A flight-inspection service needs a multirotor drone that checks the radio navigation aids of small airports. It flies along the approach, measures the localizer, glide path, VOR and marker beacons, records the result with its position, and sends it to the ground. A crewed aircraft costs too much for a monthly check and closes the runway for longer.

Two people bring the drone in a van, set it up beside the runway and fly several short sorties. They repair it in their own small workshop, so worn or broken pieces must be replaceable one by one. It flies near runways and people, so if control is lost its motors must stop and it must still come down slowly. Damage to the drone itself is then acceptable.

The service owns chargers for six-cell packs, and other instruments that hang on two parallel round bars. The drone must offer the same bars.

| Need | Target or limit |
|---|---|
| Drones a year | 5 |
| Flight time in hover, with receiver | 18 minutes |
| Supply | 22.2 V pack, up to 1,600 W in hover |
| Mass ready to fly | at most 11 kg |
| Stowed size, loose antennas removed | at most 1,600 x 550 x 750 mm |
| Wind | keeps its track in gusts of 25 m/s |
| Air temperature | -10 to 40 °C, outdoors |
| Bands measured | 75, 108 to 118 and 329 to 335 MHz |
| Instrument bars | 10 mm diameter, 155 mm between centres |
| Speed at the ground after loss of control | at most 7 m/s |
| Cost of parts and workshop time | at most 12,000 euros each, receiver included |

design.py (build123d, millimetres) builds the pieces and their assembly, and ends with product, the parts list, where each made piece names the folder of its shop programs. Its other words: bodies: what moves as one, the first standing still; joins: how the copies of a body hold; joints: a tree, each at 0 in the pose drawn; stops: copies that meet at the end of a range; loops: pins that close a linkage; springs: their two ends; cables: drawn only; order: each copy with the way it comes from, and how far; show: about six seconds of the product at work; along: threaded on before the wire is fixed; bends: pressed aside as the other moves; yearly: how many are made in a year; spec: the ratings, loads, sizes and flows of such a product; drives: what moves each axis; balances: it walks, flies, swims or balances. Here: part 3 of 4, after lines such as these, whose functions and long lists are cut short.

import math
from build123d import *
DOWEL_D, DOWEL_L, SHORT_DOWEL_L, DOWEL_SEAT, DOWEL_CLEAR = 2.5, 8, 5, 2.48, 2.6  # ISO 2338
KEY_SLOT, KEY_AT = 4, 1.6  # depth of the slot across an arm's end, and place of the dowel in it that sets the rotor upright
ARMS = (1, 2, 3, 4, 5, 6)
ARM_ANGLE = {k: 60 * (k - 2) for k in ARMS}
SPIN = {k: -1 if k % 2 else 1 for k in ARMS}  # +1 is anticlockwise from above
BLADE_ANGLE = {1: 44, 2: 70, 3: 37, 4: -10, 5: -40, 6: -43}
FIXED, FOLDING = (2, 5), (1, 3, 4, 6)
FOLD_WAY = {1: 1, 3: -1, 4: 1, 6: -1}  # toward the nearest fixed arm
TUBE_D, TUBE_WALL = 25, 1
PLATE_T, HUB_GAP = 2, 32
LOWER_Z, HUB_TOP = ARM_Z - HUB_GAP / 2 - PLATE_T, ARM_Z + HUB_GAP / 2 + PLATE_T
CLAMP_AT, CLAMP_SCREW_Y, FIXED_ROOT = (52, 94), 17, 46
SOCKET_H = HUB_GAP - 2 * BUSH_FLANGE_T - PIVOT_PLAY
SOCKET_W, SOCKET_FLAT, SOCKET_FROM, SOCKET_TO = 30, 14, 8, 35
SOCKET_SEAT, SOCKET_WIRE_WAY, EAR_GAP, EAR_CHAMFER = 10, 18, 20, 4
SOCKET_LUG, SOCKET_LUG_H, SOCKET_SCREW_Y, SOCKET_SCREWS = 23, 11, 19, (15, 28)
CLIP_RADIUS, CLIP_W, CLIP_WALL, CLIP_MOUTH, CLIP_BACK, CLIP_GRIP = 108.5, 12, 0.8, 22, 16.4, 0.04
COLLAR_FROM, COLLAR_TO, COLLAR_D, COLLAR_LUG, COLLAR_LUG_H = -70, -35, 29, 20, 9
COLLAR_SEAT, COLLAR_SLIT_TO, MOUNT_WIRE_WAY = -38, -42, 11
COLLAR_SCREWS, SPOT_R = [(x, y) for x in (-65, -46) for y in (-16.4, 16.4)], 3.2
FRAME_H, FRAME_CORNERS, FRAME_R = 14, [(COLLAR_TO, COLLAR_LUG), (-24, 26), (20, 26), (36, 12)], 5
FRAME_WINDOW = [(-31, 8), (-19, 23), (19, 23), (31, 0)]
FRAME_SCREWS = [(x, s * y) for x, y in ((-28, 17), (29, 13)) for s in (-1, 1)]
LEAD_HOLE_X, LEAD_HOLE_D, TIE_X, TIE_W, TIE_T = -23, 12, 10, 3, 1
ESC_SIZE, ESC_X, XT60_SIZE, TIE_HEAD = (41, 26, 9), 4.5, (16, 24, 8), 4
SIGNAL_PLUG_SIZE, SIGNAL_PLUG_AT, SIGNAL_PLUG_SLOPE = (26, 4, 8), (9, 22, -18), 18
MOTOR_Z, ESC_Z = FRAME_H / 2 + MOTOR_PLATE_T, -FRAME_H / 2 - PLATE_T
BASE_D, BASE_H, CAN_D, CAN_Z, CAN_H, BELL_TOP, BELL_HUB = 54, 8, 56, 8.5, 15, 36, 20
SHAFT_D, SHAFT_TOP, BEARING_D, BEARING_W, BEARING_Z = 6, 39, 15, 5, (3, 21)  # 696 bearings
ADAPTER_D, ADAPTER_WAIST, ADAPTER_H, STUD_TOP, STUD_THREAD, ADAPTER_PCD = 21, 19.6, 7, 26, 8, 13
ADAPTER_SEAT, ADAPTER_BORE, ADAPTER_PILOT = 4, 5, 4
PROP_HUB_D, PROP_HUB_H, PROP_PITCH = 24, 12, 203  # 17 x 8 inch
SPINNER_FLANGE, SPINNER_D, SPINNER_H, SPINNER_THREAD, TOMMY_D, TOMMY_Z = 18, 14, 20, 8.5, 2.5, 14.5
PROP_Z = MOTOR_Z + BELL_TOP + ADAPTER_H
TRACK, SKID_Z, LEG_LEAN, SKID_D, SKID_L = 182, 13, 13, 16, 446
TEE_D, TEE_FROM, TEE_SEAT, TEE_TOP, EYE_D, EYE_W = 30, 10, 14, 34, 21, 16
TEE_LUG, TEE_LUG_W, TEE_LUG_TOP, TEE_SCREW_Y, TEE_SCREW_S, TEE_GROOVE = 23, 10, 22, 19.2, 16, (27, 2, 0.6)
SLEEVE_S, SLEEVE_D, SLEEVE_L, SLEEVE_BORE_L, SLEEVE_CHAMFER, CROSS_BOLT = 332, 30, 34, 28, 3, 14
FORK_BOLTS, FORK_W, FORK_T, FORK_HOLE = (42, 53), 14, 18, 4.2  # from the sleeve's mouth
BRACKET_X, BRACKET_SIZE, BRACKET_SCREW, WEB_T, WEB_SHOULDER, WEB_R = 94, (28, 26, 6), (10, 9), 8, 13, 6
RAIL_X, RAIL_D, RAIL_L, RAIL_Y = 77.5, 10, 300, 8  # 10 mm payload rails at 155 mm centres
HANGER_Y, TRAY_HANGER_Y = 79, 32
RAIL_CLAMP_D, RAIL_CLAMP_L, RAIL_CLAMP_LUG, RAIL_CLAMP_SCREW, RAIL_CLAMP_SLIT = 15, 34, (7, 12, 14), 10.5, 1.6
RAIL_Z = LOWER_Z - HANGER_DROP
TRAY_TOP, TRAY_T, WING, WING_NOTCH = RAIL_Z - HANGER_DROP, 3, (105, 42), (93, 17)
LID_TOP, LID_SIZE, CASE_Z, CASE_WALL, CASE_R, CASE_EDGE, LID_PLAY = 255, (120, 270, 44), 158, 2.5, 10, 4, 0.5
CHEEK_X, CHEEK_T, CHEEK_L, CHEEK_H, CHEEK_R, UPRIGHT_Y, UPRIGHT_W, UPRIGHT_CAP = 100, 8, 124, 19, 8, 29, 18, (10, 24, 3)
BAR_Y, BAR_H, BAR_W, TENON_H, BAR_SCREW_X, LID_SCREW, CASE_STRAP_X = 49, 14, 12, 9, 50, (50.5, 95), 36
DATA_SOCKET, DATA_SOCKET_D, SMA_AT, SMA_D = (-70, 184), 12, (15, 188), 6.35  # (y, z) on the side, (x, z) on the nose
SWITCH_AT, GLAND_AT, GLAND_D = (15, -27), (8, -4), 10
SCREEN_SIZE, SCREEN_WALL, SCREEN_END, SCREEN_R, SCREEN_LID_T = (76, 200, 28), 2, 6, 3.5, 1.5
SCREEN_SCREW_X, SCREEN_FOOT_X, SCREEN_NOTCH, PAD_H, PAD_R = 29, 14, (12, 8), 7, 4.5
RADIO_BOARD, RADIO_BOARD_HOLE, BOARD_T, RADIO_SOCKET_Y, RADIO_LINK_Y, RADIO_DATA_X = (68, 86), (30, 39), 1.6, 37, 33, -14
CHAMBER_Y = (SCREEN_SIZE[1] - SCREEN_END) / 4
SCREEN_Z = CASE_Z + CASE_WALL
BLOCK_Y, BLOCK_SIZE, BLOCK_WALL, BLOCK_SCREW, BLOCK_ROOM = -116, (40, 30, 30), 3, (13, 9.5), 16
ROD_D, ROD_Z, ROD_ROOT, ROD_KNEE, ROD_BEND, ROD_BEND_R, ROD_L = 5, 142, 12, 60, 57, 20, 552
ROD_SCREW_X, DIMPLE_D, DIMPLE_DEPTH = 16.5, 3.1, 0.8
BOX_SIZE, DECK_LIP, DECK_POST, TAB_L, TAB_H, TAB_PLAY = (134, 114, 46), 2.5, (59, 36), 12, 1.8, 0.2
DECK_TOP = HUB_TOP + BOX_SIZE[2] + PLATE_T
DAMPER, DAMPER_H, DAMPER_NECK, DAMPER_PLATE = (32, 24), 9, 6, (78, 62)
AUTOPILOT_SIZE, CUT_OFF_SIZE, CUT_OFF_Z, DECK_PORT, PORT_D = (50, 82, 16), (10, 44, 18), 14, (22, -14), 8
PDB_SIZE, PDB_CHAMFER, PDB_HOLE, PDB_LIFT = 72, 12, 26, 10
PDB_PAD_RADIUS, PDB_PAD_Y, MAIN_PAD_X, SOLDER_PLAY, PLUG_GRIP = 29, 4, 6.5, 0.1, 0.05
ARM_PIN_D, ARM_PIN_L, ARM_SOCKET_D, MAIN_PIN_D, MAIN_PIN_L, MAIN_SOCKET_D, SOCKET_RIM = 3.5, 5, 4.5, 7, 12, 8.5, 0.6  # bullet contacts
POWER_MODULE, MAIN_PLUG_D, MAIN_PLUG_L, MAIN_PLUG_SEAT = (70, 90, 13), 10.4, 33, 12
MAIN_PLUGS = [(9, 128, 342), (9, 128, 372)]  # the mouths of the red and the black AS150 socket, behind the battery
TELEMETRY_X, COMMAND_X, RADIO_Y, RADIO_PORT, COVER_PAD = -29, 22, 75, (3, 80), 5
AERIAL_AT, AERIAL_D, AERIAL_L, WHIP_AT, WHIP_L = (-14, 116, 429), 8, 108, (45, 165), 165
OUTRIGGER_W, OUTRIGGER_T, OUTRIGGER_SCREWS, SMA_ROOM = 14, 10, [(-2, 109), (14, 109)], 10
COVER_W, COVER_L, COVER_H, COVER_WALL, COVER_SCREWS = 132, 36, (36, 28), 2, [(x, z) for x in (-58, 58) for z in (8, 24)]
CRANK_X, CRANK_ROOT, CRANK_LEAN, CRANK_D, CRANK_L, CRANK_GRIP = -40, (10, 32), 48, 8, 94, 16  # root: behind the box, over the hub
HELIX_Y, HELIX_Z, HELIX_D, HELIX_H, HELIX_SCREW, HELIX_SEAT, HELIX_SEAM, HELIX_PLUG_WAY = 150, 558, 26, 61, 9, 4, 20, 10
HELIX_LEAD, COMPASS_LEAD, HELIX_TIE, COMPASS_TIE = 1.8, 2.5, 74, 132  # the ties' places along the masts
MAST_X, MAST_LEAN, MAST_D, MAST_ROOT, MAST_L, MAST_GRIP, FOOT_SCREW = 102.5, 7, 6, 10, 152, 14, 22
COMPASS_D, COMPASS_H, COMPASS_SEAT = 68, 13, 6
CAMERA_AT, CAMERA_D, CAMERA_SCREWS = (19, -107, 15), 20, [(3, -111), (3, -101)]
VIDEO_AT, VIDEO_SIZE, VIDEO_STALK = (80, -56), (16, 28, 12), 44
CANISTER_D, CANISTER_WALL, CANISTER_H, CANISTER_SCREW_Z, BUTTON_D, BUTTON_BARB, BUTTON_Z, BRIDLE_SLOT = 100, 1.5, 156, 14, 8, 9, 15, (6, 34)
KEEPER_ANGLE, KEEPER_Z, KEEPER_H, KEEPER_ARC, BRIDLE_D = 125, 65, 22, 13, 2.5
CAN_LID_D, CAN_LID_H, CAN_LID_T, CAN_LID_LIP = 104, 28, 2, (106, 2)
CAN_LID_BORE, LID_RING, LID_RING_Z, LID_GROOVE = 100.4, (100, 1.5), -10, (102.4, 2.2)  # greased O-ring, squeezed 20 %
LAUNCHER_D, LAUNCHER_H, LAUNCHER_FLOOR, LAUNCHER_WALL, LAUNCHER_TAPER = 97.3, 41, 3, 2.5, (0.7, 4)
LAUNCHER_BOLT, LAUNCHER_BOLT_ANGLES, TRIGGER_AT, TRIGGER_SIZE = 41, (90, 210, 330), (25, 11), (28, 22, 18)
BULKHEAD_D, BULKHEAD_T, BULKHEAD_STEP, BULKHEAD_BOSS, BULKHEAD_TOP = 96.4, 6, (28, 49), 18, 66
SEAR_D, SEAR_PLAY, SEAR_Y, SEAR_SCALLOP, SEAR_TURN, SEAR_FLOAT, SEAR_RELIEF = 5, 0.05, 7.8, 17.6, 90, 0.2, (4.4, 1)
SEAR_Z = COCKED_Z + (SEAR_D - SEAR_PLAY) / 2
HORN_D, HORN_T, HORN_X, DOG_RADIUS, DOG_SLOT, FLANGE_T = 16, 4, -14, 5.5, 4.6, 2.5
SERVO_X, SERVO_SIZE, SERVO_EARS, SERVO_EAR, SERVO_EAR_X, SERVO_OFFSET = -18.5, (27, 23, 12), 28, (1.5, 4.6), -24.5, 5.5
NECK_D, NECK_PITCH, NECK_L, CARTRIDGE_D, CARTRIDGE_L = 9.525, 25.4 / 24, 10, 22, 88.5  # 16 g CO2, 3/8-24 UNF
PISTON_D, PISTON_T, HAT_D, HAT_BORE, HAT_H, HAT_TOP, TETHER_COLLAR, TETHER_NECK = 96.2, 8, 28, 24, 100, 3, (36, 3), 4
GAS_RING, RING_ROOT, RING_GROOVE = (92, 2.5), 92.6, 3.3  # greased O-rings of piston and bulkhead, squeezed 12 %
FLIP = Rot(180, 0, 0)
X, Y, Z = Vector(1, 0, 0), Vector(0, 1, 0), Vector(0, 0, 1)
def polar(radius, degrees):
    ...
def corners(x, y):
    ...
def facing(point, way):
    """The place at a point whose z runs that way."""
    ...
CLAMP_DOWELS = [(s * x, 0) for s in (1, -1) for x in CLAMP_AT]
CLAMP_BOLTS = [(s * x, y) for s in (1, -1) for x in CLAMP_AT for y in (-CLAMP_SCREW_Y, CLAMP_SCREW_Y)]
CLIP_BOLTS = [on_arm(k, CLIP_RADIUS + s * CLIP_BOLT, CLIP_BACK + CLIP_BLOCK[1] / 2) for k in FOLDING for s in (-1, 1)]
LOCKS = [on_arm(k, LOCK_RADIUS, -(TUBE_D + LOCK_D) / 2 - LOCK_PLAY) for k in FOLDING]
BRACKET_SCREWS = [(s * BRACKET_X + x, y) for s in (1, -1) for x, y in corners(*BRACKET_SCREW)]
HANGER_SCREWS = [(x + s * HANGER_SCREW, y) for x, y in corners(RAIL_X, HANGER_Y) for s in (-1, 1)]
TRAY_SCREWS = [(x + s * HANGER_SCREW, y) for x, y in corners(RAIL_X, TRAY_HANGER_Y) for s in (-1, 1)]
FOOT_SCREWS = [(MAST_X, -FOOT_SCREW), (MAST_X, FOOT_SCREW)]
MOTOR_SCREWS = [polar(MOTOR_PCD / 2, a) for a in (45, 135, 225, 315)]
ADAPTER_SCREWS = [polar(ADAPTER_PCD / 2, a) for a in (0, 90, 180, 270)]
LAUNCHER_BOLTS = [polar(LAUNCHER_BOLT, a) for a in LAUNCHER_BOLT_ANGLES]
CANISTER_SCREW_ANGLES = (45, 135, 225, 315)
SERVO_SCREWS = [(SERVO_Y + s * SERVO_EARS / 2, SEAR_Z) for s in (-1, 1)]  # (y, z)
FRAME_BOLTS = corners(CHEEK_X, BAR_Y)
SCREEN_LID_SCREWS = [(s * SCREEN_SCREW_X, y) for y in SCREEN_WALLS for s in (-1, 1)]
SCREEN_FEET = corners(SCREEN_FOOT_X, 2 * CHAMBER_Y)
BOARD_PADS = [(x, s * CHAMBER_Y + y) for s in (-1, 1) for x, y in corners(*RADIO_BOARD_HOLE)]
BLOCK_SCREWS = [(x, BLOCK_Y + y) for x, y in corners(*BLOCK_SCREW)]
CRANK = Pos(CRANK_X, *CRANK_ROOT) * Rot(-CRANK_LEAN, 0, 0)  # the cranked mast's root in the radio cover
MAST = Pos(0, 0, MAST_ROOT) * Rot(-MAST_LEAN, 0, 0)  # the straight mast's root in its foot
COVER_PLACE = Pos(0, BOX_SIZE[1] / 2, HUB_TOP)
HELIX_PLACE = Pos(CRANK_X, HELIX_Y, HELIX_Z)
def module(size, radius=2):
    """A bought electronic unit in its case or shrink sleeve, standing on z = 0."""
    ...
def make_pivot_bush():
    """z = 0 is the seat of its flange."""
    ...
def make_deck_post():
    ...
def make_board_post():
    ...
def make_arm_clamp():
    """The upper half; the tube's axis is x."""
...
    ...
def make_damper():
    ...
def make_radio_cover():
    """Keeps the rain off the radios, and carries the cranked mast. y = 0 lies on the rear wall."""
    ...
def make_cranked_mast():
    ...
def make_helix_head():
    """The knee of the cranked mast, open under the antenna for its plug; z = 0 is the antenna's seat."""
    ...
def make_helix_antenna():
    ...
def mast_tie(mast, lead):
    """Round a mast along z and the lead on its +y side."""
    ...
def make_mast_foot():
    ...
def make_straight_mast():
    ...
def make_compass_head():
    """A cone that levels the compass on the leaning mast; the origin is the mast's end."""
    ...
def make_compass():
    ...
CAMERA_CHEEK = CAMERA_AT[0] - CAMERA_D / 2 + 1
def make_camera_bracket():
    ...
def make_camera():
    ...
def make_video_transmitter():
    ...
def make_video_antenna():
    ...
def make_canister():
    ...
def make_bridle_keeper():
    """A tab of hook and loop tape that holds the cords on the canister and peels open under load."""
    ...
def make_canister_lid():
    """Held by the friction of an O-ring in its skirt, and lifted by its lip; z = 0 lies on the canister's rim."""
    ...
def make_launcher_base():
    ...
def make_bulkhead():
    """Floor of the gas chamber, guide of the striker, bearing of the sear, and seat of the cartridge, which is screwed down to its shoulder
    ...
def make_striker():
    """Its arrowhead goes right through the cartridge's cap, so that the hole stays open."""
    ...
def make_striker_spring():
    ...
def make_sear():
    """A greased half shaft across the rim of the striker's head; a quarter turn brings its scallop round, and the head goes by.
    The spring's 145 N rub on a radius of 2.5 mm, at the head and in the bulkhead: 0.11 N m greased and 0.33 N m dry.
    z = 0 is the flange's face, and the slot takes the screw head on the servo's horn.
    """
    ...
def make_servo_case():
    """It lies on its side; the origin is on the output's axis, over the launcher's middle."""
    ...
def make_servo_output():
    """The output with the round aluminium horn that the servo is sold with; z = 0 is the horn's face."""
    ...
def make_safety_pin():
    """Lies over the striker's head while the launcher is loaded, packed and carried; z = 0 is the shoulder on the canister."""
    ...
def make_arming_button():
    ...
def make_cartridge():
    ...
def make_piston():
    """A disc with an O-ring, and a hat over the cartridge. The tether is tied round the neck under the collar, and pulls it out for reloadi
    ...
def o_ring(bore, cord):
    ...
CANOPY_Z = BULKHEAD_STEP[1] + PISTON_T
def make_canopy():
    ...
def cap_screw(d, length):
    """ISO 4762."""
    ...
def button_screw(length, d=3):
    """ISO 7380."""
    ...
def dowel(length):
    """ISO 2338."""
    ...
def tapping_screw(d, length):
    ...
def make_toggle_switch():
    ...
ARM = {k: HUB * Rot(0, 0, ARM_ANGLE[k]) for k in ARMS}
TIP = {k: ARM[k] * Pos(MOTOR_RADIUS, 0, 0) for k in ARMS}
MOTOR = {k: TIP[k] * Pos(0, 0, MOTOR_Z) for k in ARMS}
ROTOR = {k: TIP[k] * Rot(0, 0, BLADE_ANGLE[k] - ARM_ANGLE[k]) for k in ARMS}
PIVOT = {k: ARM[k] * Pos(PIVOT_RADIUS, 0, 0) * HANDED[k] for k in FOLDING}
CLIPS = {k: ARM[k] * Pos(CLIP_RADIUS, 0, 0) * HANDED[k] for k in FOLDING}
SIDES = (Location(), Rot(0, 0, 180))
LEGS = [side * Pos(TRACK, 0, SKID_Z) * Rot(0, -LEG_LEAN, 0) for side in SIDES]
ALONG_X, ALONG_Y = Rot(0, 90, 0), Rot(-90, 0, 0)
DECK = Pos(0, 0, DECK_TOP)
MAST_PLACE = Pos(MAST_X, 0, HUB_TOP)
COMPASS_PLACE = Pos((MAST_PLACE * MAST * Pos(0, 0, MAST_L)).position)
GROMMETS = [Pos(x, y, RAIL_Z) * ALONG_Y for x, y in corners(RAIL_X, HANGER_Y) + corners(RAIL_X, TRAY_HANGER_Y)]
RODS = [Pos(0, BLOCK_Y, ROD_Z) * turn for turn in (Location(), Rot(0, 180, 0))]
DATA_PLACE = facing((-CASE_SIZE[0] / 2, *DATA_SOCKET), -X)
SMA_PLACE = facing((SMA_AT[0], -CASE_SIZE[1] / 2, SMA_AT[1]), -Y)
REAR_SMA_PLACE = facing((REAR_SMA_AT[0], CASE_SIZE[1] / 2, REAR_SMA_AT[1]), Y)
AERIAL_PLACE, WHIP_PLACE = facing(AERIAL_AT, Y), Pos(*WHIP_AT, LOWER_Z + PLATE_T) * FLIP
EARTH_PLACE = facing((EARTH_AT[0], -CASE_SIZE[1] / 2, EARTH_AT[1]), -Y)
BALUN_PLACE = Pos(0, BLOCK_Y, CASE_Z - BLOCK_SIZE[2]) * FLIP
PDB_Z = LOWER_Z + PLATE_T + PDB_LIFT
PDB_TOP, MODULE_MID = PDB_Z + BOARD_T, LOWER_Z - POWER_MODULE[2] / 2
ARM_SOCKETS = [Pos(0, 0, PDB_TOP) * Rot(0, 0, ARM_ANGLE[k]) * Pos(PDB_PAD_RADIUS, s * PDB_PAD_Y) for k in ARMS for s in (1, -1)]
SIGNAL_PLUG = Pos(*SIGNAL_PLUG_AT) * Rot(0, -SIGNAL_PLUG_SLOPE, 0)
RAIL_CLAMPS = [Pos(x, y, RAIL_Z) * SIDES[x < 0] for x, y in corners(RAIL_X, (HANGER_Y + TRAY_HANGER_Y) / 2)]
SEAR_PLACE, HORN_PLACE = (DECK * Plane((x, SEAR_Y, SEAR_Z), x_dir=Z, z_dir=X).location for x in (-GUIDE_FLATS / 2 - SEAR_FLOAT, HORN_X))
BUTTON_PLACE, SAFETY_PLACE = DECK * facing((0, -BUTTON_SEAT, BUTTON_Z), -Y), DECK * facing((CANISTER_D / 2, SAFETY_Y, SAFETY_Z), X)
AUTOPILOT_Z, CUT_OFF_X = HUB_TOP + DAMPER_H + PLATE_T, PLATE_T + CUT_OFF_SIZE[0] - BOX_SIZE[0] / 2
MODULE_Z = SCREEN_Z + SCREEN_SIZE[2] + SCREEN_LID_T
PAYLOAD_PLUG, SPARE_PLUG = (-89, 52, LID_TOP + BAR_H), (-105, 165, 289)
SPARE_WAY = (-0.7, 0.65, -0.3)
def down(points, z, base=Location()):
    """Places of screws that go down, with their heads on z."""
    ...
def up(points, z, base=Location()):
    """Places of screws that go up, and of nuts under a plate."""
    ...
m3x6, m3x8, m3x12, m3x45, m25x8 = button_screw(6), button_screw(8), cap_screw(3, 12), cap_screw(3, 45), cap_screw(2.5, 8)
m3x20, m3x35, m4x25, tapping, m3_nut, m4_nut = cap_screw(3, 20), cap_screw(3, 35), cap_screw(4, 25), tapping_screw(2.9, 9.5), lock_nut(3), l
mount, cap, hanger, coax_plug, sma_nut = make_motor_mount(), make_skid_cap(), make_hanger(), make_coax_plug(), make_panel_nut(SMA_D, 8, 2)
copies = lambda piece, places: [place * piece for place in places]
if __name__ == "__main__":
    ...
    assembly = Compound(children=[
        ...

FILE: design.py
        *copies(make_arm_clamp(), [ARM[k] * Pos(x, 0, 0) * half for half in (FLIP, Location()) for k in FIXED for x in CLAMP_AT]),  # Arm clamp
        *copies(dowel(DOWEL_L), down(CLAMP_DOWELS[::2], LOWER_Z)),  # Root dowel
        *copies(dowel(SHORT_DOWEL_L), down(CLAMP_DOWELS[1::2], LOWER_Z)),  # Clamp dowel
        *copies(make_arm_clip(), CLIPS.values()),  # Arm clip
        *copies(make_clip_block(), CLIPS.values()),  # Clip block
        *copies(tapping, [clip * facing((0, CLIP_BACK - CLIP_WALL, 0), -Y) for clip in CLIPS.values()]),  # Clip screw
        *copies(make_lock_pin(), down(LOCKS, HUB_TOP)),  # Lock pin
        *copies(m3x45, down(CLAMP_BOLTS + CLIP_BOLTS, HUB_TOP)),  # Hub bolt
        *copies(m3_nut, up(CLAMP_BOLTS + CLIP_BOLTS, LOWER_Z)),  # Hub nut
        *copies(make_board_post(), down(corners(PDB_HOLE, PDB_HOLE), LOWER_Z + PLATE_T)),  # Board post
        Pos(0, 0, PDB_Z) * make_distribution_board(),  # Distribution board-1
        *copies(board_socket(MAIN_SOCKET_D, MAIN_PIN_D, MAIN_PIN_L - 1), down([(MAIN_PAD_X, 0), (-MAIN_PAD_X, 0)], PDB_TOP)),  # Main socket
        *copies(board_socket(ARM_SOCKET_D, ARM_PIN_D, ARM_PIN_L + 1), ARM_SOCKETS),  # Arm socket
        *copies(make_arm_plug(), [socket * Pos(0, 0, SOCKET_RIM) for socket in ARM_SOCKETS]),  # Arm plug
        *copies(m3x6, down(corners(PDB_HOLE, PDB_HOLE), PDB_TOP) + down(BOARD_PADS, SCREEN_Z + PAD_H + BOARD_T)),  # Board screw, thread lock
        Pos(0, 0, LOWER_Z - POWER_MODULE[2]) * make_power_module(),  # Power module-1
        *copies(m3x20, up(corners(PDB_HOLE, PDB_HOLE), LOWER_Z - POWER_MODULE[2])),  # Module screw, nylon patch
        *copies(make_battery_socket(), [Pos(*mouth) * ALONG_X for mouth in MAIN_PLUGS]),  # Battery socket
        *copies(stepped((MAIN_PLUG_D, MAIN_PLUG_SEAT - MAIN_PLUG_L, MAIN_PLUG_SEAT)), [Pos(*mouth) * ALONG_X for mouth in MAIN_PLUGS]),  # Battery plug
        Pos(-11, -106, LOWER_Z + PLATE_T) * make_safety_switch(),  # Safety switch-1
        Pos(0, 0, LOWER_Z + PLATE_T) * make_outrigger(),  # Outrigger-1
        *copies(tapping, up(OUTRIGGER_SCREWS, LOWER_Z)),  # Outrigger screw
        AERIAL_PLACE * Pos(0, 0, 3) * aerial(AERIAL_D, AERIAL_L),  # Command antenna-1
        WHIP_PLACE * Pos(0, 0, 3) * aerial(AERIAL_D / 2, WHIP_L),  # Telemetry antenna-1

        *copies(make_fixed_arm(), [ARM[k] * Pos(FIXED_ROOT, 0, 0) * ALONG_X for k in FIXED]),  # Fixed arm
        *copies(make_folding_arm(), [PIVOT[k] * Pos(SOCKET_SEAT, 0, 0) * ALONG_X for k in FOLDING]),  # Folding arm
        *copies(make_pivot_socket(), PIVOT.values()),  # Pivot socket
        *copies(make_pivot_bush(), [PIVOT[k] * half * Pos(0, 0, SOCKET_H / 2) for k in FOLDING for half in (Location(), FLIP)]),  # Pivot bush
        *copies(dowel(SHORT_DOWEL_L), [PIVOT[k] * facing((SOCKET_SEAT + KEY_AT, -SOCKET_W / 2, 0), Y) for k in FOLDING]),  # Socket dowel
        *copies(m3x12, [PIVOT[k] * Pos(x, SOCKET_SCREW_Y, SOCKET_LUG_H / 2) for k in FOLDING for x in SOCKET_SCREWS]),  # Socket screw, thread lock
        TIP[1] * mount,  # Orange motor mount-1
        *copies(mount, [TIP[k] for k in ARMS[1:]]),  # Motor mount
        *copies(m3x12, [p for k in ARMS for p in down(COLLAR_SCREWS, COLLAR_LUG_H / 2, TIP[k])]),  # Collar screw, thread lock
        *copies(dowel(DOWEL_L), [TIP[k] * facing((COLLAR_SEAT - KEY_AT, TUBE_WALL - TUBE_D / 2, 0), -Y) for k in ARMS]),  # Mount dowel
        *copies(make_lead_bush(), [TIP[k] * Pos(FRAME_WINDOW[0][0], 0, 0) * ALONG_X for k in ARMS]),  # Lead bush
        *copies(make_motor_plate(), [TIP[k] * Pos(0, 0, FRAME_H / 2) for k in ARMS]),  # Motor plate
        *copies(make_controller_plate(), [TIP[k] * Pos(0, 0, ESC_Z) for k in ARMS]),  # Controller plate
        *copies(m3x8, [p for k in ARMS for p in down(FRAME_SCREWS, MOTOR_Z, TIP[k]) + up(FRAME_SCREWS, ESC_Z, TIP[k])]),  # Plate screw, thread lock
        *copies(m3x8, [p for k in ARMS for p in up(MOTOR_SCREWS, FRAME_H / 2, TIP[k])]),  # Motor screw, thread lock
        *copies(module(ESC_SIZE), [TIP[k] * Pos(ESC_X, 0, ESC_Z) * FLIP for k in ARMS]),  # Speed controller
        *copies(module(XT60_SIZE, 1), [TIP[k] * Pos(TIE_X, 0, ESC_Z - ESC_SIZE[2]) * FLIP for k in ARMS]),  # Controller plug
        *copies(module(SIGNAL_PLUG_SIZE, 1), [TIP[k] * SIGNAL_PLUG * Pos(0, 0, -SIGNAL_PLUG_SIZE[2] / 2) for k in ARMS]),  # Signal plug
        *copies(make_plug_tie(), TIP.values()),  # Plug tie
        *copies(make_mount_tie(), TIP.values()),  # Mount tie
        *copies(make_motor_base(), MOTOR.values()),  # Motor base
        *copies(make_motor_stator(), MOTOR.values()),  # Motor stator
        *copies(make_motor_bearing(), [MOTOR[k] * Pos(0, 0, z) for k in ARMS for z in BEARING_Z]),  # Motor bearing
        *copies(make_motor_can(), [ROTOR[k] * Pos(0, 0, MOTOR_Z) for k in ARMS]),  # Motor can
        *copies(make_motor_bell(), [ROTOR[k] * Pos(0, 0, MOTOR_Z) for k in ARMS]),  # Motor bell
        *copies(make_motor_shaft(), [ROTOR[k] * Pos(0, 0, MOTOR_Z) for k in ARMS]),  # Motor shaft
        *copies(make_left_hand_adapter(), [ROTOR[k] * Pos(0, 0, MOTOR_Z + BELL_TOP) for k in ARMS if SPIN[k] < 0]),  # Left-hand adapter
        *copies(make_prop_adapter(), [ROTOR[k] * Pos(0, 0, MOTOR_Z + BELL_TOP) for k in ARMS if SPIN[k] > 0]),  # Prop adapter
        *copies(m25x8, [p for k in ARMS for p in down(ADAPTER_SCREWS, MOTOR_Z + BELL_TOP + ADAPTER_SEAT, ROTOR[k])]),  # Adapter screw, thread lock

        *copies(make_clockwise_propeller(), [ROTOR[k] * Pos(0, 0, PROP_Z) for k in ARMS if SPIN[k] < 0]),  # Clockwise propeller
        *copies(make_anticlockwise_propeller(), [ROTOR[k] * Pos(0, 0, PROP_Z) for k in ARMS if SPIN[k] > 0]),  # Anticlockwise propeller
        *copies(make_left_hand_spinner(), [ROTOR[k] * Pos(0, 0, PROP_Z + PROP_HUB_H) for k in ARMS if SPIN[k] < 0]),  # Left-hand spinner
        *copies(make_spinner(), [ROTOR[k] * Pos(0, 0, PROP_Z + PROP_HUB_H) for k in ARMS if SPIN[k] > 0]),  # Spinner

        *copies(make_leg_bracket(), [side * Pos(BRACKET_X, 0, LOWER_Z) for side in SIDES]),  # Leg bracket
        *copies(m3x8, down(BRACKET_SCREWS, LOWER_Z + PLATE_T)),  # Bracket screw, thread lock
        *copies(make_leg_socket(), [leg * Pos(0, 0, SLEEVE_S) for leg in LEGS]),  # Leg socket
        *copies(m4x25, [leg * Pos(0, FORK_T / 2, SLEEVE_S + s) * ALONG_Y for leg in LEGS for s in FORK_BOLTS]),  # Fork bolt
        *copies(m4_nut, [leg * Pos(0, -FORK_T / 2, SLEEVE_S + s) * ALONG_Y * FLIP for leg in LEGS for s in FORK_BOLTS]),  # Fork nut
        *copies(make_strut(), [leg * Pos(0, 0, TEE_SEAT) for leg in LEGS]),  # Strut
        *copies(m3x35, [leg * Pos(0, SLEEVE_D / 2, SLEEVE_S + CROSS_BOLT) * ALONG_Y for leg in LEGS]),  # Strut bolt
        *copies(m3_nut, [leg * Pos(0, -SLEEVE_D / 2, SLEEVE_S + CROSS_BOLT) * ALONG_Y * FLIP for leg in LEGS]),  # Strut nut
        *copies(make_tee(), LEGS),  # Tee
        *copies(cap_screw(3, 10), [leg * Pos(TEE_LUG_W / 2, s * TEE_SCREW_Y, TEE_SCREW_S) * ALONG_X for leg in LEGS for s in (-1, 1)]),  # Tee screw, thread lock
        *copies(make_skid(), [Pos(s * TRACK, -SKID_L / 2, SKID_Z) * ALONG_Y for s in (1, -1)]),  # Skid
        *copies(cap, [Pos(s * TRACK, -SKID_L / 2, SKID_Z) * ALONG_Y for s in (1, -1)]),  # Front skid cap
        *copies(cap, [Pos(s * TRACK, SKID_L / 2, SKID_Z) * ALONG_Y * FLIP for s in (1, -1)]),  # Rear skid cap

        *copies(hanger, down(corners(RAIL_X, HANGER_Y), LOWER_Z) + up(corners(RAIL_X, TRAY_HANGER_Y), TRAY_TOP)),  # Hanger
        *copies(m3x8, down(HANGER_SCREWS, LOWER_Z + PLATE_T) + up(TRAY_SCREWS, TRAY_TOP - TRAY_T)),  # Hanger screw, thread lock
        *copies(make_grommet(), GROMMETS),  # Grommet
        *copies(make_rail(), [Pos(s * RAIL_X, RAIL_Y - RAIL_L / 2, RAIL_Z) * ALONG_Y for s in (1, -1)]),  # Rail
        *copies(make_rail_clamp(), RAIL_CLAMPS),  # Rail clamp
        *copies(cap_screw(3, 14), [clamp * facing((RAIL_CLAMP_LUG[0] / 2, 0, -RAIL_CLAMP_SCREW), X) for clamp in RAIL_CLAMPS]),  # Rail screw
        *copies(m3_nut, [clamp * facing((-RAIL_CLAMP_LUG[0] / 2, 0, -RAIL_CLAMP_SCREW), -X) for clamp in RAIL_CLAMPS]),  # Rail nut
        Pos(0, 0, TRAY_TOP - TRAY_T) * make_battery_tray(),  # Battery tray-1
        Pos(0, 0, TRAY_TOP) * make_battery(),  # Battery-1
        Pos(0, 0, TRAY_TOP) * make_cross_strap(),  # Cross strap-1
        Pos(0, 0, TRAY_TOP) * make_long_strap(),  # Long strap-1
        *copies(make_adapter_frame(), down([(CHEEK_X, 0), (-CHEEK_X, 0)], LID_TOP)),  # Adapter frame
        *copies(make_adapter_bar(), down([(0, BAR_Y), (0, -BAR_Y)], LID_TOP)),  # Adapter bar
        *copies(cap_screw(3, 30), down(FRAME_BOLTS, LID_TOP + CHEEK_H)),  # Frame bolt
        *copies(m3_nut, up(FRAME_BOLTS, LID_TOP)),  # Frame nut
        *copies(tapping, down(corners(CHEEK_X, UPRIGHT_Y), TRAY_TOP) + up(corners(BAR_SCREW_X, BAR_Y), LID_TOP - CASE_WALL)),  # Frame screw
        Pos(*PAYLOAD_PLUG) * module((12, 15, 20), 1.5),  # Payload plug-1
        facing(SPARE_PLUG, SPARE_WAY) * module((8, 16, 26), 2),  # Spare plug-1

        Pos(0, 0, CASE_Z) * make_case(),  # Case-1
        Pos(0, 0, LID_TOP) * make_case_lid(),  # Case lid-1
        *copies(tapping, down(corners(*LID_SCREW), LID_TOP) + down(BLOCK_SCREWS, SCREEN_Z)),  # Case screw
        *copies(make_case_strap(), [Pos(s * CASE_STRAP_X, 0, CASE_Z) for s in (1, -1)]),  # Case strap
        Pos(*SWITCH_AT, LID_TOP) * make_toggle_switch(),  # Receiver switch-1
        Pos(*SWITCH_AT, LID_TOP) * make_panel_nut(6, 8, 1.6),  # Switch nut-1
        Pos(*GLAND_AT, LID_TOP) * make_lid_grommet(),  # Lid grommet-1
        Pos(0, 0, SCREEN_Z) * make_screening_box(),  # Screening box-1
        Pos(0, 0, SCREEN_Z + SCREEN_SIZE[2]) * make_screening_lid(),  # Screening lid-1
        *copies(m3x8, up(SCREEN_FEET, CASE_Z) + down(SCREEN_LID_SCREWS, MODULE_Z)),  # Screening screw, thread lock
        Pos(0, -CHAMBER_Y, SCREEN_Z + PAD_H) * make_front_end_board(),  # Front end board-1
        Pos(0, CHAMBER_Y, SCREEN_Z + PAD_H) * make_processor_board(),  # Processor board-1
        Pos(0, -50, MODULE_Z) * module((48, 84, 26)),  # Recorder-1
        Pos(0, 28, MODULE_Z) * module((44, 44, 12)),  # Position module-1
        Pos(0, 74, MODULE_Z) * module((44, 28, 16)),  # Receiver converter-1
        DATA_PLACE * stepped((16, 0, 2), (DATA_SOCKET_D, -11, 8)),  # Data socket-1
        DATA_PLACE * Pos(0, 0, -CASE_WALL) * FLIP * make_panel_nut(DATA_SOCKET_D, 15, 2.5),  # Data socket nut-1
        DATA_PLACE * Pos(0, 0, 2) * make_data_plug(),  # Data plug-1
        *copies(make_antenna_socket(), [SMA_PLACE, REAR_SMA_PLACE, AERIAL_PLACE, WHIP_PLACE]),  # Antenna socket
        BALUN_PLACE * stepped((14, -BLOCK_WALL - 8, -BLOCK_WALL), (SMA_D, -BLOCK_WALL, 8)),  # Balun-1
        *copies(sma_nut, [SMA_PLACE, REAR_SMA_PLACE, AERIAL_PLACE, WHIP_PLACE, BALUN_PLACE]),  # SMA nut
        *copies(coax_plug, [place * Pos(0, 0, 3) for place in (SMA_PLACE, REAR_SMA_PLACE, BALUN_PLACE)] + up([(0, 0)], -HELIX_SEAT, HELIX_PLACE)),  # Coax plug
        EARTH_PLACE * button_screw(10),  # Earth screw-1
        EARTH_PLACE * Pos(0, 0, -CASE_WALL) * FLIP * m3_nut,  # Earth nut-1
        Pos(0, BLOCK_Y, CASE_Z) * make_antenna_block(),  # Antenna block-1
        *copies(make_rod_terminal(), [rod * ALONG_X for rod in RODS]),  # Rod terminal
        *copies(make_antenna_rod(), [rod * Pos(ROD_ROOT, 0, 0) for rod in RODS]),  # Antenna rod
        *copies(cap_screw(3, 16), [rod * facing((ROD_SCREW_X, DIMPLE_DEPTH - ROD_D / 2 - 16, 0), -Y) for rod in RODS]),  # Rod screw, nylon patch

        *copies(make_deck_post(), down(corners(*DECK_POST), HUB_TOP)),  # Deck post
        *copies(m3x8, up(corners(*DECK_POST), HUB_TOP - PLATE_T) + down(corners(*DECK_POST), DECK_TOP)),  # Deck screw, thread lock
        *copies(make_side_wall(), [side * Pos(BOX_SIZE[0] / 2 - PLATE_T, 0, HUB_TOP) * Plane.YZ.location for side in SIDES]),  # Side wall
        Pos(0, PLATE_T - BOX_SIZE[1] / 2, HUB_TOP) * Plane.XZ.location * make_front_wall(),  # Front wall-1
        COVER_PLACE * Plane.XZ.location * make_rear_wall(),  # Rear wall-1
        Pos(0, 0, DECK_TOP - PLATE_T) * make_deck(),  # Deck-1
        *copies(make_damper(), down(corners(*DAMPER), HUB_TOP)),  # Damper
        Pos(0, 0, HUB_TOP + DAMPER_H) * make_damper_plate(),  # Damper plate-1
        Pos(0, 0, AUTOPILOT_Z) * module(AUTOPILOT_SIZE, 6),  # Flight controller-1
        Pos(CUT_OFF_X - CUT_OFF_SIZE[0] / 2, 0, HUB_TOP + CUT_OFF_Z) * module(CUT_OFF_SIZE),  # Motor cut-off-1
        Pos(TELEMETRY_X, RADIO_Y, HUB_TOP) * module((44, 24, 12)),  # Telemetry radio-1
        Pos(COMMAND_X, RADIO_Y, HUB_TOP) * module((18, 28, 10)),  # Command receiver-1
        COVER_PLACE * make_radio_cover(),  # Radio cover-1
        *copies(tapping, [COVER_PLACE * facing((x, -PLATE_T, z), -Y) for x, z in COVER_SCREWS]),  # Cover screw
        COVER_PLACE * CRANK * make_cranked_mast(),  # Cranked mast-1
        COVER_PLACE * CRANK * Pos(0, 0, HELIX_TIE) * mast_tie(CRANK_D, HELIX_LEAD),  # Helix tie-1
        HELIX_PLACE * make_helix_head(),  # Helix head-1
        HELIX_PLACE * make_helix_antenna(),  # Helix antenna-1
        *copies(m25x8, up([(-HELIX_SCREW, 0), (HELIX_SCREW, 0)], -HELIX_SEAT, HELIX_PLACE)),  # Helix screw, nylon patch
        MAST_PLACE * make_mast_foot(),  # Mast foot-1
        MAST_PLACE * MAST * make_straight_mast(),  # Straight mast-1
        MAST_PLACE * MAST * Pos(0, 0, COMPASS_TIE) * mast_tie(MAST_D, COMPASS_LEAD),  # Compass tie-1
        COMPASS_PLACE * make_compass_head(),  # Compass head-1
        COMPASS_PLACE * Pos(0, 0, COMPASS_SEAT) * make_compass(),  # Compass-1
        Pos(0, 0, HUB_TOP) * make_camera_bracket(),  # Camera bracket-1
        *copies(tapping, up(FOOT_SCREWS + CAMERA_SCREWS, HUB_TOP - PLATE_T)),  # Foot screw
        Pos(0, 0, HUB_TOP) * Pos(*CAMERA_AT) * make_camera(),  # Camera-1
        facing((CAMERA_CHEEK - 3, CAMERA_AT[1], HUB_TOP + CAMERA_AT[2]), -X) * m3x8,  # Camera screw, nylon patch-1
        Pos(*VIDEO_AT, HUB_TOP) * make_video_transmitter(),  # Video transmitter-1
        Pos(*VIDEO_AT, HUB_TOP + VIDEO_SIZE[2] + VIDEO_STALK) * make_video_antenna(),  # Video antenna-1

        DECK * make_launcher_base(),  # Launcher base-1
        DECK * make_bulkhead(),  # Bulkhead-1
        DECK * Pos(0, 0, LAUNCHER_H + BULKHEAD_T / 2) * o_ring(*GAS_RING),  # Bulkhead ring-1
        *copies(cap_screw(3, 50), up(LAUNCHER_BOLTS, -PLATE_T, DECK)),  # Launcher bolt, thread lock
        DECK * Pos(0, SEAR_Y, SEAR_Z) * make_servo_case(),  # Servo case-1
        HORN_PLACE * make_servo_output(),  # Servo output-1
        *copies(tapping_screw(2.2, 6.5), [DECK * facing((SERVO_EAR_X - SERVO_EAR[0], y, z), -X) for y, z in SERVO_SCREWS]),  # Servo screw
        SEAR_PLACE * make_sear(),  # Sear-1
        HORN_PLACE * Pos(-DOG_RADIUS, 0, 0) * cap_screw(2.5, 3),  # Sear screw, thread lock-1
        SAFETY_PLACE * make_safety_pin(),  # Safety pin-1
        DECK * make_striker(),  # Striker-1
        DECK * Pos(0, 0, LAUNCHER_FLOOR) * make_striker_spring(),  # Striker spring-1
        DECK * Pos(*TRIGGER_AT, LAUNCHER_FLOOR) * module(TRIGGER_SIZE),  # Parachute trigger-1
        DECK * Pos(0, 0, BULKHEAD_TOP - NECK_L) * make_cartridge(),  # Gas cartridge-1
        DECK * Pos(0, 0, BULKHEAD_STEP[1]) * make_piston(),  # Piston-1
        DECK * Pos(0, 0, BULKHEAD_STEP[1] + PISTON_T / 2) * o_ring(*GAS_RING),  # Piston ring-1
        DECK * Pos(0, 0, CANOPY_Z) * make_canopy(),  # Canopy-1
        DECK * make_canister(),  # Canister-1
        *copies(tapping, [DECK * facing((*polar(CANISTER_D / 2, a), CANISTER_SCREW_Z), (*polar(1, a), 0)) for a in CANISTER_SCREW_ANGLES]),  # Canister screw
        BUTTON_PLACE * make_arming_button(),  # Arming button-1
        DECK * Pos(0, 0, KEEPER_Z) * Rot(0, 0, KEEPER_ANGLE) * make_bridle_keeper(),  # Bridle keeper-1
        DECK * Pos(0, 0, CANISTER_H) * make_canister_lid(),  # Canister lid-1
        DECK * Pos(0, 0, CANISTER_H + LID_RING_Z) * o_ring(*LID_RING),  # Lid ring-1
        DECK * Pos(0, 0, CANISTER_H + CAN_LID_T) * cap_screw(4, 8),  # Lanyard screw-1
        DECK * Pos(0, 0, CANISTER_H) * FLIP * m4_nut,  # Lanyard nut-1
    ])


# The product

def named(piece, *numbers):
    return [f"{piece}-{n}" for n in numbers]


def run(piece, first, last):
    return named(piece, *range(first, last + 1))


def share(piece, k, each):
    """The copies that belong to arm or leg k."""
    return run(piece, each * (k - 1) + 1, each * k)


def point(place, x=0.0, y=0.0, z=0.0):
    return [round(v, 3) for v in (place * Pos(x, y, z)).position]


def heading(place, way):
    return [round(v, 6) for v in (place * Pos(way)).position - place.position]


def put(copies, way=None, travel=30):
    step = {"put": [copies] if isinstance(copies, str) else copies}
    return step if way is None else {**step, "from": list(way), "travel": travel}


def tied(*copies):
    return {"put": list(copies), "in_place": "tied"}


def group(name, *steps):
    return {"group": name, "steps": list(steps)}


def made(folder, material, finish, **words):
    return {"folder": folder, "material": material, "finish": finish, **words}


def bought(name, finish, material, grams, **words):
    return {"bought": name, "finish": finish, "material": material, "grams": grams, **words}


def thread(d, pitch, start, end, male=False):
    return {"male": male, "d": d, "pitch": pitch, "from": list(start), "to": list(end)}


def cable(d, finish, *stops):
    """A lead through (body, point) stops; a bare point lies on the frame."""
    stops = [s if isinstance(s[0], str) else ("frame", s) for s in stops]
    at = [Vector(*p) for _, p in stops]
    ways = [(at[min(i + 1, len(at) - 1)] - at[max(i - 1, 0)]).normalized() for i in range(len(at))]
    return {"d": d, "finish": finish, "through": [[body, [round(v, 2) for v in p], [round(v, 3) for v in way]] for (body, _), p, way in zip(stops, at, ways)]}


CARBON = CARBON_TUBE = "G10 laminate"
ALUMINIUM, NYLON, ACETAL = "aluminium 6061-T6", "PA12", "acetal (POM)"
WEAVE, BLACK, BLACK_METAL, WHITE, RUBBER = "#2a2a2f plastic", "#1d1d20 plastic", "#19191b paint", "#e9eaee plastic", "black rubber"
ANODISED, ORANGE_ANODISED = "#19191b anodised", "#d9701e anodised"
RED_LEAD, BLACK_LEAD, WHITE_LEAD, CORD = "#b3261e plastic", "#141416 plastic", "#ececec plastic", "#cdbb8a plastic"
OUTRUNNER = "brushless outrunner motor 5012, 340 rpm/V, 22.2 V, 700 W, sensorless"
SERVO, VIDEO = "micro servo 7.4 V, brushless, steel gears, 1 N m, with potentiometer and round horn", "video transmitter 5.8 GHz, 12 V, 3 W, with antenna"
MOTOR_PARTS = lambda k: [f"Motor {part}-{k}" for part in ("base", "stator", "can", "bell", "shaft")] + share("Motor bearing", k, 2)
FOLD = {k: n for n, k in enumerate(FOLDING, 1)}
ARM_BODY = {k: f"arm {k}" if k in FOLDING else "frame" for k in ARMS}
ARM_TUBE = {k: f"Folding arm-{FOLD[k]}" if k in FOLDING else f"Fixed arm-{FIXED.index(k) + 1}" for k in ARMS}
MOUNT = {k: "Orange motor mount-1" if k == 1 else f"Motor mount-{k - 1}" for k in ARMS}
PROPELLER = {k: f"{'Clockwise' if SPIN[k] < 0 else 'Anticlockwise'} propeller-{(k + 1) // 2}" for k in ARMS}
ADAPTER = {k: f"{'Left-hand' if SPIN[k] < 0 else 'Prop'} adapter-{(k + 1) // 2}" for k in ARMS}
SPINNER = {k: f"{'Left-hand spinner' if SPIN[k] < 0 else 'Spinner'}-{(k + 1) // 2}" for k in ARMS}
STUD, NUT = thread(6, 1, (0, 0, STUD_TOP), (0, 0, STUD_TOP - STUD_THREAD), True), thread(6, 1, (0, 0, 0), (0, 0, SPINNER_THREAD))
NEIGHBOUR = {k: (k + FOLD_WAY[k] - 1) % 6 + 1 for k in FOLDING}
STOWED = {k: (ARM_ANGLE[k] - BLADE_ANGLE[k]) % 180 for k in ARMS}  # turns the blades along their arm
CLAMP_PINS = [f"{kind} dowel-{n}" for n in (1, 2) for kind in ("Root", "Clamp")]
UP, DOWN = (0, 0, 1), (0, 0, -1)

PIECES = {
    "Lower plate": made("lower_plate", CARBON, WEAVE),
    "Upper plate": made("upper_plate", CARBON, WEAVE),
    "Hub post": made("hub_post", ALUMINIUM, ANODISED),
    "Pivot post": made("pivot_post", "stainless steel 303", "stainless steel"),
    "Deck post": made("deck_post", ALUMINIUM, ANODISED),
    "Board post": made("board_post", ALUMINIUM, ANODISED),
    "Arm clamp": made("arm_clamp", ALUMINIUM, ANODISED),
    "Pivot socket": made("pivot_socket", ALUMINIUM, ANODISED),
    "Clip block": made("clip_block", ACETAL, BLACK),
    "Outrigger": made("outrigger", NYLON, BLACK),
    "Fixed arm": made("fixed_arm", CARBON, WEAVE),
    "Folding arm": made("folding_arm", CARBON, WEAVE),
    "Motor mount": made("motor_mount", ALUMINIUM, ANODISED),
    "Orange motor mount": made("motor_mount", ALUMINIUM, ORANGE_ANODISED),
    "Motor plate": made("motor_plate", CARBON, WEAVE),
    "Controller plate": made("controller_plate", CARBON, WEAVE),
    "Prop adapter": made("prop_adapter", ALUMINIUM, "aluminium", threads=[STUD]),
    "Left-hand adapter": made("left_hand_adapter", ALUMINIUM, "aluminium", threads=[{**STUD, "left": True}]),
    "Spinner": made("spinner", ALUMINIUM, "aluminium", threads=[NUT]),
    "Left-hand spinner": made("left_hand_spinner", ALUMINIUM, "aluminium", threads=[{**NUT, "left": True}]),
    "Leg bracket": made("leg_bracket", ALUMINIUM, ANODISED),
    "Leg socket": made("leg_socket", ALUMINIUM, ANODISED),
    "Strut": made("strut", CARBON, WEAVE),
    "Tee": made("tee", ALUMINIUM, "aluminium"),
    "Skid": made("skid", CARBON, WEAVE),
    "Hanger": made("hanger", ALUMINIUM, ANODISED),
    "Rail": made("rail", CARBON, WEAVE),
    "Rail clamp": made("rail_clamp", NYLON, BLACK),
    "Battery tray": made("battery_tray", CARBON, WEAVE),
    "Adapter frame": made("adapter_frame", NYLON, WHITE),
    "Adapter bar": made("adapter_bar", NYLON, WHITE),
    "Case": made("case", NYLON, "#26262a plastic"),
    "Case lid": made("case_lid", NYLON, "#26262a plastic"),
    "Screening box": made("screening_box", ALUMINIUM, "aluminium"),
    "Screening lid": made("screening_lid", "aluminium 5052-H32", "aluminium"),
    "Antenna block": made("antenna_block", NYLON, BLACK),
    "Rod terminal": made("rod_terminal", "brass C360", "tin"),
    "Antenna rod": made("antenna_rod", ALUMINIUM, "aluminium"),
    "Distribution board": made("distribution_board", "FR4", "green plastic"),
    "Front end board": made("front_end_board", "FR4", "green plastic"),
    "Processor board": made("processor_board", "FR4", "green plastic"),
    "Deck": made("deck", CARBON, WEAVE),
    "Side wall": made("side_wall", CARBON, WEAVE),
    "Front wall": made("front_wall", CARBON, WEAVE),
    "Rear wall": made("rear_wall", CARBON, WEAVE),
    "Damper plate": made("damper_plate", CARBON, WEAVE),
    "Radio cover": made("radio_cover", NYLON, BLACK),
    "Cranked mast": made("cranked_mast", CARBON, WEAVE),
    "Straight mast": made("straight_mast", CARBON, WEAVE),
    "Helix head": made("helix_head", NYLON, BLACK),
    "Mast foot": made("mast_foot", NYLON, BLACK),
    "Compass head": made("compass_head", NYLON, BLACK),
    "Camera bracket": made("camera_bracket", NYLON, BLACK),
    "Canister": made("canister", CARBON, WEAVE),
    "Canister lid": made("canister_lid", ALUMINIUM, ANODISED),
    "Launcher base": made("launcher_base", NYLON, BLACK),
    "Bulkhead": made("bulkhead", ALUMINIUM, "aluminium"),
    "Piston": made("piston", ACETAL, WHITE),
    "Striker": made("striker", "stainless steel 420", "stainless steel"),
    "Striker spring": made("striker_spring", "stainless steel 304", "stainless steel"),
    "Sear": made("sear", "stainless steel 420", "stainless steel"),

    "Motor base": bought(OUTRUNNER, "aluminium", ALUMINIUM, 30, threads=[thread(3, 0.5, (x, y, 0), (x, y, BASE_H - 1)) for x, y in MOTOR_SCREWS]),
    "Motor stator": bought(OUTRUNNER, "copper", "electrical steel M270-35A", 105),
    "Motor bearing": bought(OUTRUNNER, "stainless steel", "bearing steel 100Cr6", 4),
    "Motor can": bought(OUTRUNNER, BLACK_METAL, "steel DC01", 44),
    "Motor bell": bought(OUTRUNNER, "aluminium", ALUMINIUM, 16, threads=[thread(2.5, 0.45, (x, y, BELL_TOP), (x, y, BELL_TOP - 6)) for x, y in ADAPTER_SCREWS]),
    "Motor shaft": bought(OUTRUNNER, "stainless steel", "stainless steel 420", 8),
    "Clockwise propeller": bought("propeller 17 x 8, two blades, clockwise", "#d5d6da plastic", "PA6-GF30", 46),
    "Anticlockwise propeller": bought("propeller 17 x 8, two blades, anticlockwise", "#d5d6da plastic", "PA6-GF30", 46),
    "Speed controller": bought("brushless speed controller 6S 25 V, 40 A, 60 A peak", BLACK, "FR4", 26),
    "Controller plug": bought("XT60 plug and socket, 60 A", "#d8b51f plastic", "PA6", 7),
    "Signal plug": bought("servo plug and socket, 3 poles, keyed", "#3a78d0 plastic", "PA6", 1),
    "Arm socket": bought("bullet socket 3.5 mm for boards, 60 A", "brass", "brass C360", 0.5),
    "Arm plug": bought("bullet flag plug 3.5 mm, sleeved, 60 A", "brass", "brass C360", 1),
    "Main socket": bought("bullet socket 7 mm for boards, 150 A, 200 A peak", "brass", "brass C360", 2),
    "Pivot bush": bought("flanged polymer plain bush 8 x 10 x 5.5", "#4a4a4e plastic", ACETAL, 0.4),
    "Arm clip": bought("spring clip for 25 mm tube, 0.8 mm, coated", BLACK_METAL, "stainless spring steel 301", 5, flexible=True),
    "Lock pin": bought("ball detent pin 5 x 36", BLACK_METAL, "stainless steel 304", 8),
    "Safety pin": bought("ball detent pin 4 x 61", "stainless steel", "stainless steel 304", 8),
    **{name: bought("cable tie 3 x 100", BLACK, "PA6", 0.2, flexible=True) for name in ("Helix tie", "Compass tie")},
    "Plug tie": bought("cable tie 3 x 100", BLACK, "PA6", 0.4, flexible=True),
    "Mount tie": bought("cable tie 2.5 x 200", WHITE, "PA6", 0.5, flexible=True),
    "Front skid cap": bought("end cap for 16 mm tube, black", RUBBER, "rubber EPDM", 9),
    "Rear skid cap": bought("end cap for 16 mm tube, orange", "#e4492a plastic", "rubber EPDM", 9),
    "Grommet": bought("grommet 10 x 14 for a 6 mm wall", RUBBER, "rubber EPDM", 1.6),
    "Lead bush": bought("split cable bush 9.4 x 11", RUBBER, "rubber EPDM", 0.3),
    "Hub grommet": bought("grommet 30 x 35 for a 2 mm wall", RUBBER, "rubber EPDM", 3),
    "Fold buffer": bought("rubber hose 5 x 10, 30 long", RUBBER, "rubber EPDM", 2),
    "Lid grommet": bought("grommet 6 x 10 for a 2.5 mm wall", RUBBER, "rubber EPDM", 0.5),
    "Damper": bought("ball damper for flight controllers, 9 mm", "#3a6fc4 plastic", "silicone", 1),
    "Battery": bought("lithium polymer battery 6S 22.2 V 27 Ah 10C, with protection, thermistor and balance lead", BLACK, "PVC", 2500),
    "Cross strap": bought("hook and loop strap 20 x 350", "#131315 plastic", "fabric", 6),
    "Long strap": bought("hook and loop strap 20 x 600", "#131315 plastic", "fabric", 9),
    "Case strap": bought("hook and loop strap 20 x 800", "#131315 plastic", "fabric", 12),
    "Bridle keeper": bought("self-adhesive hook and loop tab 22 x 25", "#131315 plastic", "fabric", 1),
    "Power module": bought("power module 25 V 200 A, with current sensor, fused 5 V 5 A, 12 V 3 A and 25 V 3 A outputs", BLACK, "ABS", 110),
    "Battery plug": bought("AS150 anti-spark plug, 7 mm, 150 A, 200 A peak", BLACK, "PA6", 9),
    "Battery socket": bought("AS150 anti-spark socket, 7 mm, 150 A, 200 A peak", BLACK, "PA6", 9),
    "Spare plug": bought("XT60 socket, 60 A", "#e3cb4a plastic", "PA6", 4),
    "Payload plug": bought("two-pole plug and socket, 10 A", WHITE, "PA6", 5),
    "Safety switch": bought("safety switch with red lamp, 12 V", "#c22a2a plastic", "ABS", 6),
    "Flight controller": bought("flight controller 5 V 2.5 W, with gyroscopes, accelerometers and barometer", "#303034 plastic", "ABS", 40),
    "Motor cut-off": bought("flight termination unit 7.4 V 0.2 W, opens six throttle signals", BLACK, "ABS", 14),
    "Command antenna": bought("sleeve antenna 2.4 GHz, with SMA plug", WHITE, "ASA", 9, threads=[thread(SMA_D, 0.706, (0, 0, 0), (0, 0, 5))]),
    "Telemetry antenna": bought("whip antenna 433 MHz, with SMA plug", BLACK, "ASA", 11, threads=[thread(SMA_D, 0.706, (0, 0, 0), (0, 0, 5))]),
    "Telemetry radio": bought("telemetry radio 433 MHz, 5 V 1 W", BLACK, "ABS", 20),
    "Command receiver": bought("command receiver 2.4 GHz, 5 V 0.3 W", BLACK, "ABS", 12),
    "Compass": bought("satellite receiver with compass, 5 V 0.5 W", "#2c2c31 plastic", "ASA", 49),
    "Helix antenna": bought("helical satellite antenna L1 L2, 5 V", "#2c2c31 plastic", "ASA", 25,
                            threads=[thread(2.5, 0.45, (s * HELIX_SCREW, 0, 0), (s * HELIX_SCREW, 0, 6)) for s in (-1, 1)] + [thread(SMA_D, 0.706, (0, 0, -HELIX_SEAT - 5), (0, 0, -1), True)]),
    "Camera": bought("pilot's camera 19 mm, 12 V 1 W", WHITE, "ASA", 9, threads=[thread(3, 0.5, (CAMERA_CHEEK - CAMERA_AT[0], 0, 0), (CAMERA_CHEEK - CAMERA_AT[0] + 6, 0, 0))]),
    "Video transmitter": bought(VIDEO, BLACK, "ASA", 14),
    "Video antenna": bought(VIDEO, "#8a5bc0 plastic", "ASA", 3),
    "Recorder": bought("single-board computer with solid-state drive, 5 V 5 W", "aluminium", ALUMINIUM, 140),
    "Position module": bought("satellite position module RTK, 5 V 0.7 W", "aluminium", ALUMINIUM, 35),
    "Receiver converter": bought("filtered converter 24 V to 5 V 3 A", "aluminium", ALUMINIUM, 45),
    "Receiver switch": bought("toggle switch 28 V 5 A, M6 bush", BLACK_METAL, "brass C360", 5, threads=[thread(6, 0.75, (0, 0, 5), (0, 0, -2), True)]),
    "Switch nut": bought("panel nut M6 x 0.75", BLACK_METAL, "brass C360", 0.4, threads=[thread(6, 0.75, (0, 0, 0), (0, 0, 1.6))]),
    "Data socket": bought("round socket M12, 6 poles", "nickel", "brass C360", 9, threads=[thread(12, 1, (0, 0, 0), (0, 0, -11), True), thread(12, 1, (0, 0, 8), (0, 0, 2), True)]),
    "Data socket nut": bought("panel nut M12 x 1", "nickel", "brass C360", 2, threads=[thread(12, 1, (0, 0, 0), (0, 0, 2.5))]),
    "Data plug": bought("round plug M12, 6 poles", "nickel", "brass C360", 22, threads=[thread(12, 1, (0, 0, 0), (0, 0, 6))]),
    "Antenna socket": bought("SMA bulkhead socket, 50 ohm", "brass", "brass C360", 4, threads=[thread(SMA_D, 0.706, (0, 0, 8), (0, 0, -1), True)]),
    "Balun": bought("balun 1:1, 50 to 400 MHz, with SMA socket", "brass", "brass C360", 8, threads=[thread(SMA_D, 0.706, (0, 0, 8), (0, 0, -1), True)]),
    "SMA nut": bought("panel nut 1/4-36", "brass", "brass C360", 0.5, threads=[thread(SMA_D, 0.706, (0, 0, 0), (0, 0, 2))]),
    "Coax plug": bought("SMA plug, 50 ohm", "brass", "brass C360", 3, threads=[thread(SMA_D, 0.706, (0, 0, 0), (0, 0, 5))]),
    "Servo case": bought(SERVO, BLACK_METAL, ALUMINIUM, 19),
    "Servo output": bought(SERVO, "aluminium", ALUMINIUM, 3, threads=[thread(2.5, 0.45, (-DOG_RADIUS, 0, 0), (-DOG_RADIUS, 0, -HORN_T))]),
    "Parachute trigger": bought("parachute trigger with tilt sensor and its own protected and fused 7.4 V battery", BLACK, "ABS", 24),
    "Arming button": bought("snap-in push button 8 mm, 12 V", WHITE, "PC", 2),

    "Gas cartridge": bought("CO2 cartridge 16 g, 3/8-24 UNF", "zinc steel", "steel DC01", 58, threads=[thread(NECK_D, NECK_PITCH, (0, 0, 0), (0, 0, NECK_L), True)]),
    **{name: {"bought": f"ORING {bore}x{cord}"} for name, (bore, cord) in (("Piston ring", GAS_RING), ("Bulkhead ring", GAS_RING), ("Lid ring", LID_RING))},
    "Canopy": bought("parachute canopy 4 m2, ripstop, packed with its lines", "#f08a1c plastic", "fabric", 230),
    **{name: {"bought": size, "material": "stainless steel 304", "finish": "stainless steel"} for size, names in {
        f"ISO2338 {DOWEL_D}x{DOWEL_L}": ["Root dowel", "Mount dowel"],
        f"ISO2338 {DOWEL_D}x{SHORT_DOWEL_L}": ["Clamp dowel", "Socket dowel"],
        "ISO7380 M3x8": ["Plate screw, thread lock"],
        "ISO7380 M3x10": ["Earth screw"],
        "ISO4762 M3x30": ["Frame bolt"],
        "ISO10511 M3": ["Frame nut", "Earth nut"]}.items() for name in names},
    **{name: {"bought": size, "material": "stainless steel 304", "finish": "blackened stainless steel"} for size, names in {
        "ISO7380 M3x6": ["Board screw, thread lock"],
        "ISO7380 M3x8": ["Post screw, thread lock", "Motor screw, thread lock", "Bracket screw, thread lock", "Hanger screw, thread lock",
                         "Screening screw, thread lock", "Deck screw, thread lock", "Camera screw, nylon patch"],
        "ISO7380 M4x8": ["Pivot screw, thread lock"],
        "ISO4762 M2.5x3": ["Sear screw, thread lock"],
        "ISO4762 M2.5x8": ["Adapter screw, thread lock", "Helix screw, nylon patch"],
        "ISO4762 M3x10": ["Tee screw, thread lock"],
        "ISO4762 M3x12": ["Socket screw, thread lock", "Collar screw, thread lock"],
        "ISO4762 M3x14": ["Rail screw"],
        "ISO4762 M3x16": ["Rod screw, nylon patch"],
        "ISO4762 M3x20": ["Module screw, nylon patch"],
        "ISO4762 M3x35": ["Strut bolt"],
        "ISO4762 M3x45": ["Hub bolt"],
        "ISO4762 M3x50": ["Launcher bolt, thread lock"],
        "ISO4762 M4x8": ["Lanyard screw"],
        "ISO4762 M4x25": ["Fork bolt"],
        "ISO10511 M3": ["Hub nut", "Strut nut", "Rail nut"],
        "ISO10511 M4": ["Fork nut", "Lanyard nut"],
        "TAPPING 2.9x9.5": ["Clip screw", "Frame screw", "Case screw", "Cover screw", "Foot screw", "Canister screw", "Outrigger screw"],
        "TAPPING 2.2x6.5": ["Servo screw"]}.items() for name in names},
}


def arm_copies(k):
    """All that swings with folding arm k."""
    return [ARM_TUBE[k], f"Pivot socket-{FOLD[k]}", f"Socket dowel-{FOLD[k]}", *share("Pivot bush", FOLD[k], 2), *share("Socket screw, thread lock", FOLD[k], 2),
            MOUNT[k], *share("Collar screw, thread lock", k, 4), *share("Plate screw, thread lock", k, 8), *share("Motor screw, thread lock", k, 4), *share("Motor bearing", k, 2),
            *[f"{piece}-{k}" for piece in ("Mount dowel", "Lead bush", "Motor plate", "Controller plate", "Speed controller", "Controller plug", "Signal plug",
                                           "Plug tie", "Mount tie", "Motor base", "Motor stator")]]


def rotor_copies(k):
    return [*[f"{piece}-{k}" for piece in ("Motor can", "Motor bell", "Motor shaft")], ADAPTER[k], SPINNER[k], PROPELLER[k], *share("Adapter screw, thread lock", k, 4)]


def socket_steps(k):
    n, pivot = FOLD[k], PIVOT[k]
    return [group(f"socket {k}", put(f"Pivot socket-{n}"), put(f"Socket dowel-{n}", heading(pivot, -Y), 10),
                  *[put(bush, heading(pivot, way), 10) for bush, way in zip(share("Pivot bush", n, 2), (Z, -Z))]),
            put(f"@socket {k}", heading(pivot, -X), 40), put(share("Socket screw, thread lock", n, 2), heading(pivot, Z))]


def arm_steps(k):
    """The leads are threaded in from the motor's end, their small plugs first."""
    screws = share("Plate screw, thread lock", k, 8)
    return group(f"arm {k}", put(MOTOR_PARTS(k)), put(f"Motor plate-{k}", DOWN), put(share("Motor screw, thread lock", k, 4), DOWN),
                 group(f"mount {k}", put(MOUNT[k]), put(f"Mount dowel-{k}", heading(ARM[k], -Y), 12)), put(f"@mount {k}", DOWN, 40), put(screws[:4], UP, 40),
                 put(ADAPTER[k], UP), put(share("Adapter screw, thread lock", k, 4), UP), put(f"Lead bush-{k}", heading(ARM[k], X), 10),
                 put(ARM_TUBE[k], heading(ARM[k], -X), 50), put(share("Collar screw, thread lock", k, 4), UP),
                 put(f"Controller plate-{k}", DOWN), put(screws[4:], DOWN), put(f"Speed controller-{k}", DOWN), put(f"Controller plug-{k}", DOWN),
                 tied(f"Plug tie-{k}", f"Mount tie-{k}"), put(f"Signal plug-{k}", heading(ARM[k], Y), 15), *(socket_steps(k) if k in FOLDING else []))


def leg_steps(n):
    leg = LEGS[n - 1]
    along, across = heading(leg, Z), heading(leg, Y)
    back = [-v for v in across]
    return [group(f"leg {n}", put(f"Tee-{n}"), put(f"Skid-{n}", (0, 1, 0), 260), put(f"Strut-{n}", along), put(share("Tee screw, thread lock", n, 2), heading(leg, X)),
                  put(f"Front skid cap-{n}", (0, -1, 0)), put(f"Rear skid cap-{n}", (0, 1, 0)), put(f"Leg socket-{n}", along, 40),
                  put(f"Strut bolt-{n}", across, 45), put(f"Strut nut-{n}", back)),
            put(f"@leg {n}", heading(leg, -Z)), put(share("Fork bolt", n, 2), across, 35), put(share("Fork nut", n, 2), back, 10)]


ORDER = [
    put("Lower plate-1"), put(run("Leg bracket", 1, 2), DOWN), put(run("Bracket screw, thread lock", 1, 8), UP),
    *[step for n in range(1, 5) for step in (group(f"hanger {n}", put(f"Hanger-{n}"), put(f"Grommet-{n}", (0, 1, 0))), put(f"@hanger {n}", DOWN, 20))],
    put(run("Hanger screw, thread lock", 1, 8), UP),
    put(run("Hub post", 1, 4) + run("Pivot post", 1, 4), UP), put(run("Post screw, thread lock", 1, 4) + run("Pivot screw, thread lock", 1, 4), DOWN, 15),
    put(run("Fold buffer", 1, 4), UP, 40),
    put(run("Board post", 1, 4), UP), put("Power module-1", DOWN, 20), put(run("Module screw, nylon patch", 1, 4), DOWN),
    group("board", put("Distribution board-1"), put(run("Main socket", 1, 2) + run("Arm socket", 1, 12), UP, 15)), put("@board", UP), put(run("Board screw, thread lock", 1, 4), UP),
    *[step for n, pin in enumerate(CLAMP_PINS, 1) for step in (group(f"clamp {n}", put(f"Arm clamp-{n}"), put(pin, DOWN, 10)), put(f"@clamp {n}", UP))],
    *[step for k in ARMS for step in (arm_steps(k), put(f"@arm {k}", UP, 50))],
    put(run("Arm plug", 1, 12), UP, 15), put(run("Arm clamp", 5, 8), UP),
    *[step for k in FOLDING for step in (
        group(f"clip {k}", put(f"Clip block-{FOLD[k]}"), put(f"Arm clip-{FOLD[k]}", heading(PIVOT[k], -Y)), put(f"Clip screw-{FOLD[k]}", heading(PIVOT[k], -Y))),
        put(f"@clip {k}", heading(PIVOT[k], Y), 25))],
    put("Safety switch-1", UP),
    group("outrigger", put("Outrigger-1"), put("Antenna socket-3", (0, -1, 0), 20), put("SMA nut-3", (0, 1, 0)), put("Antenna socket-4", UP), put("SMA nut-4", DOWN)),
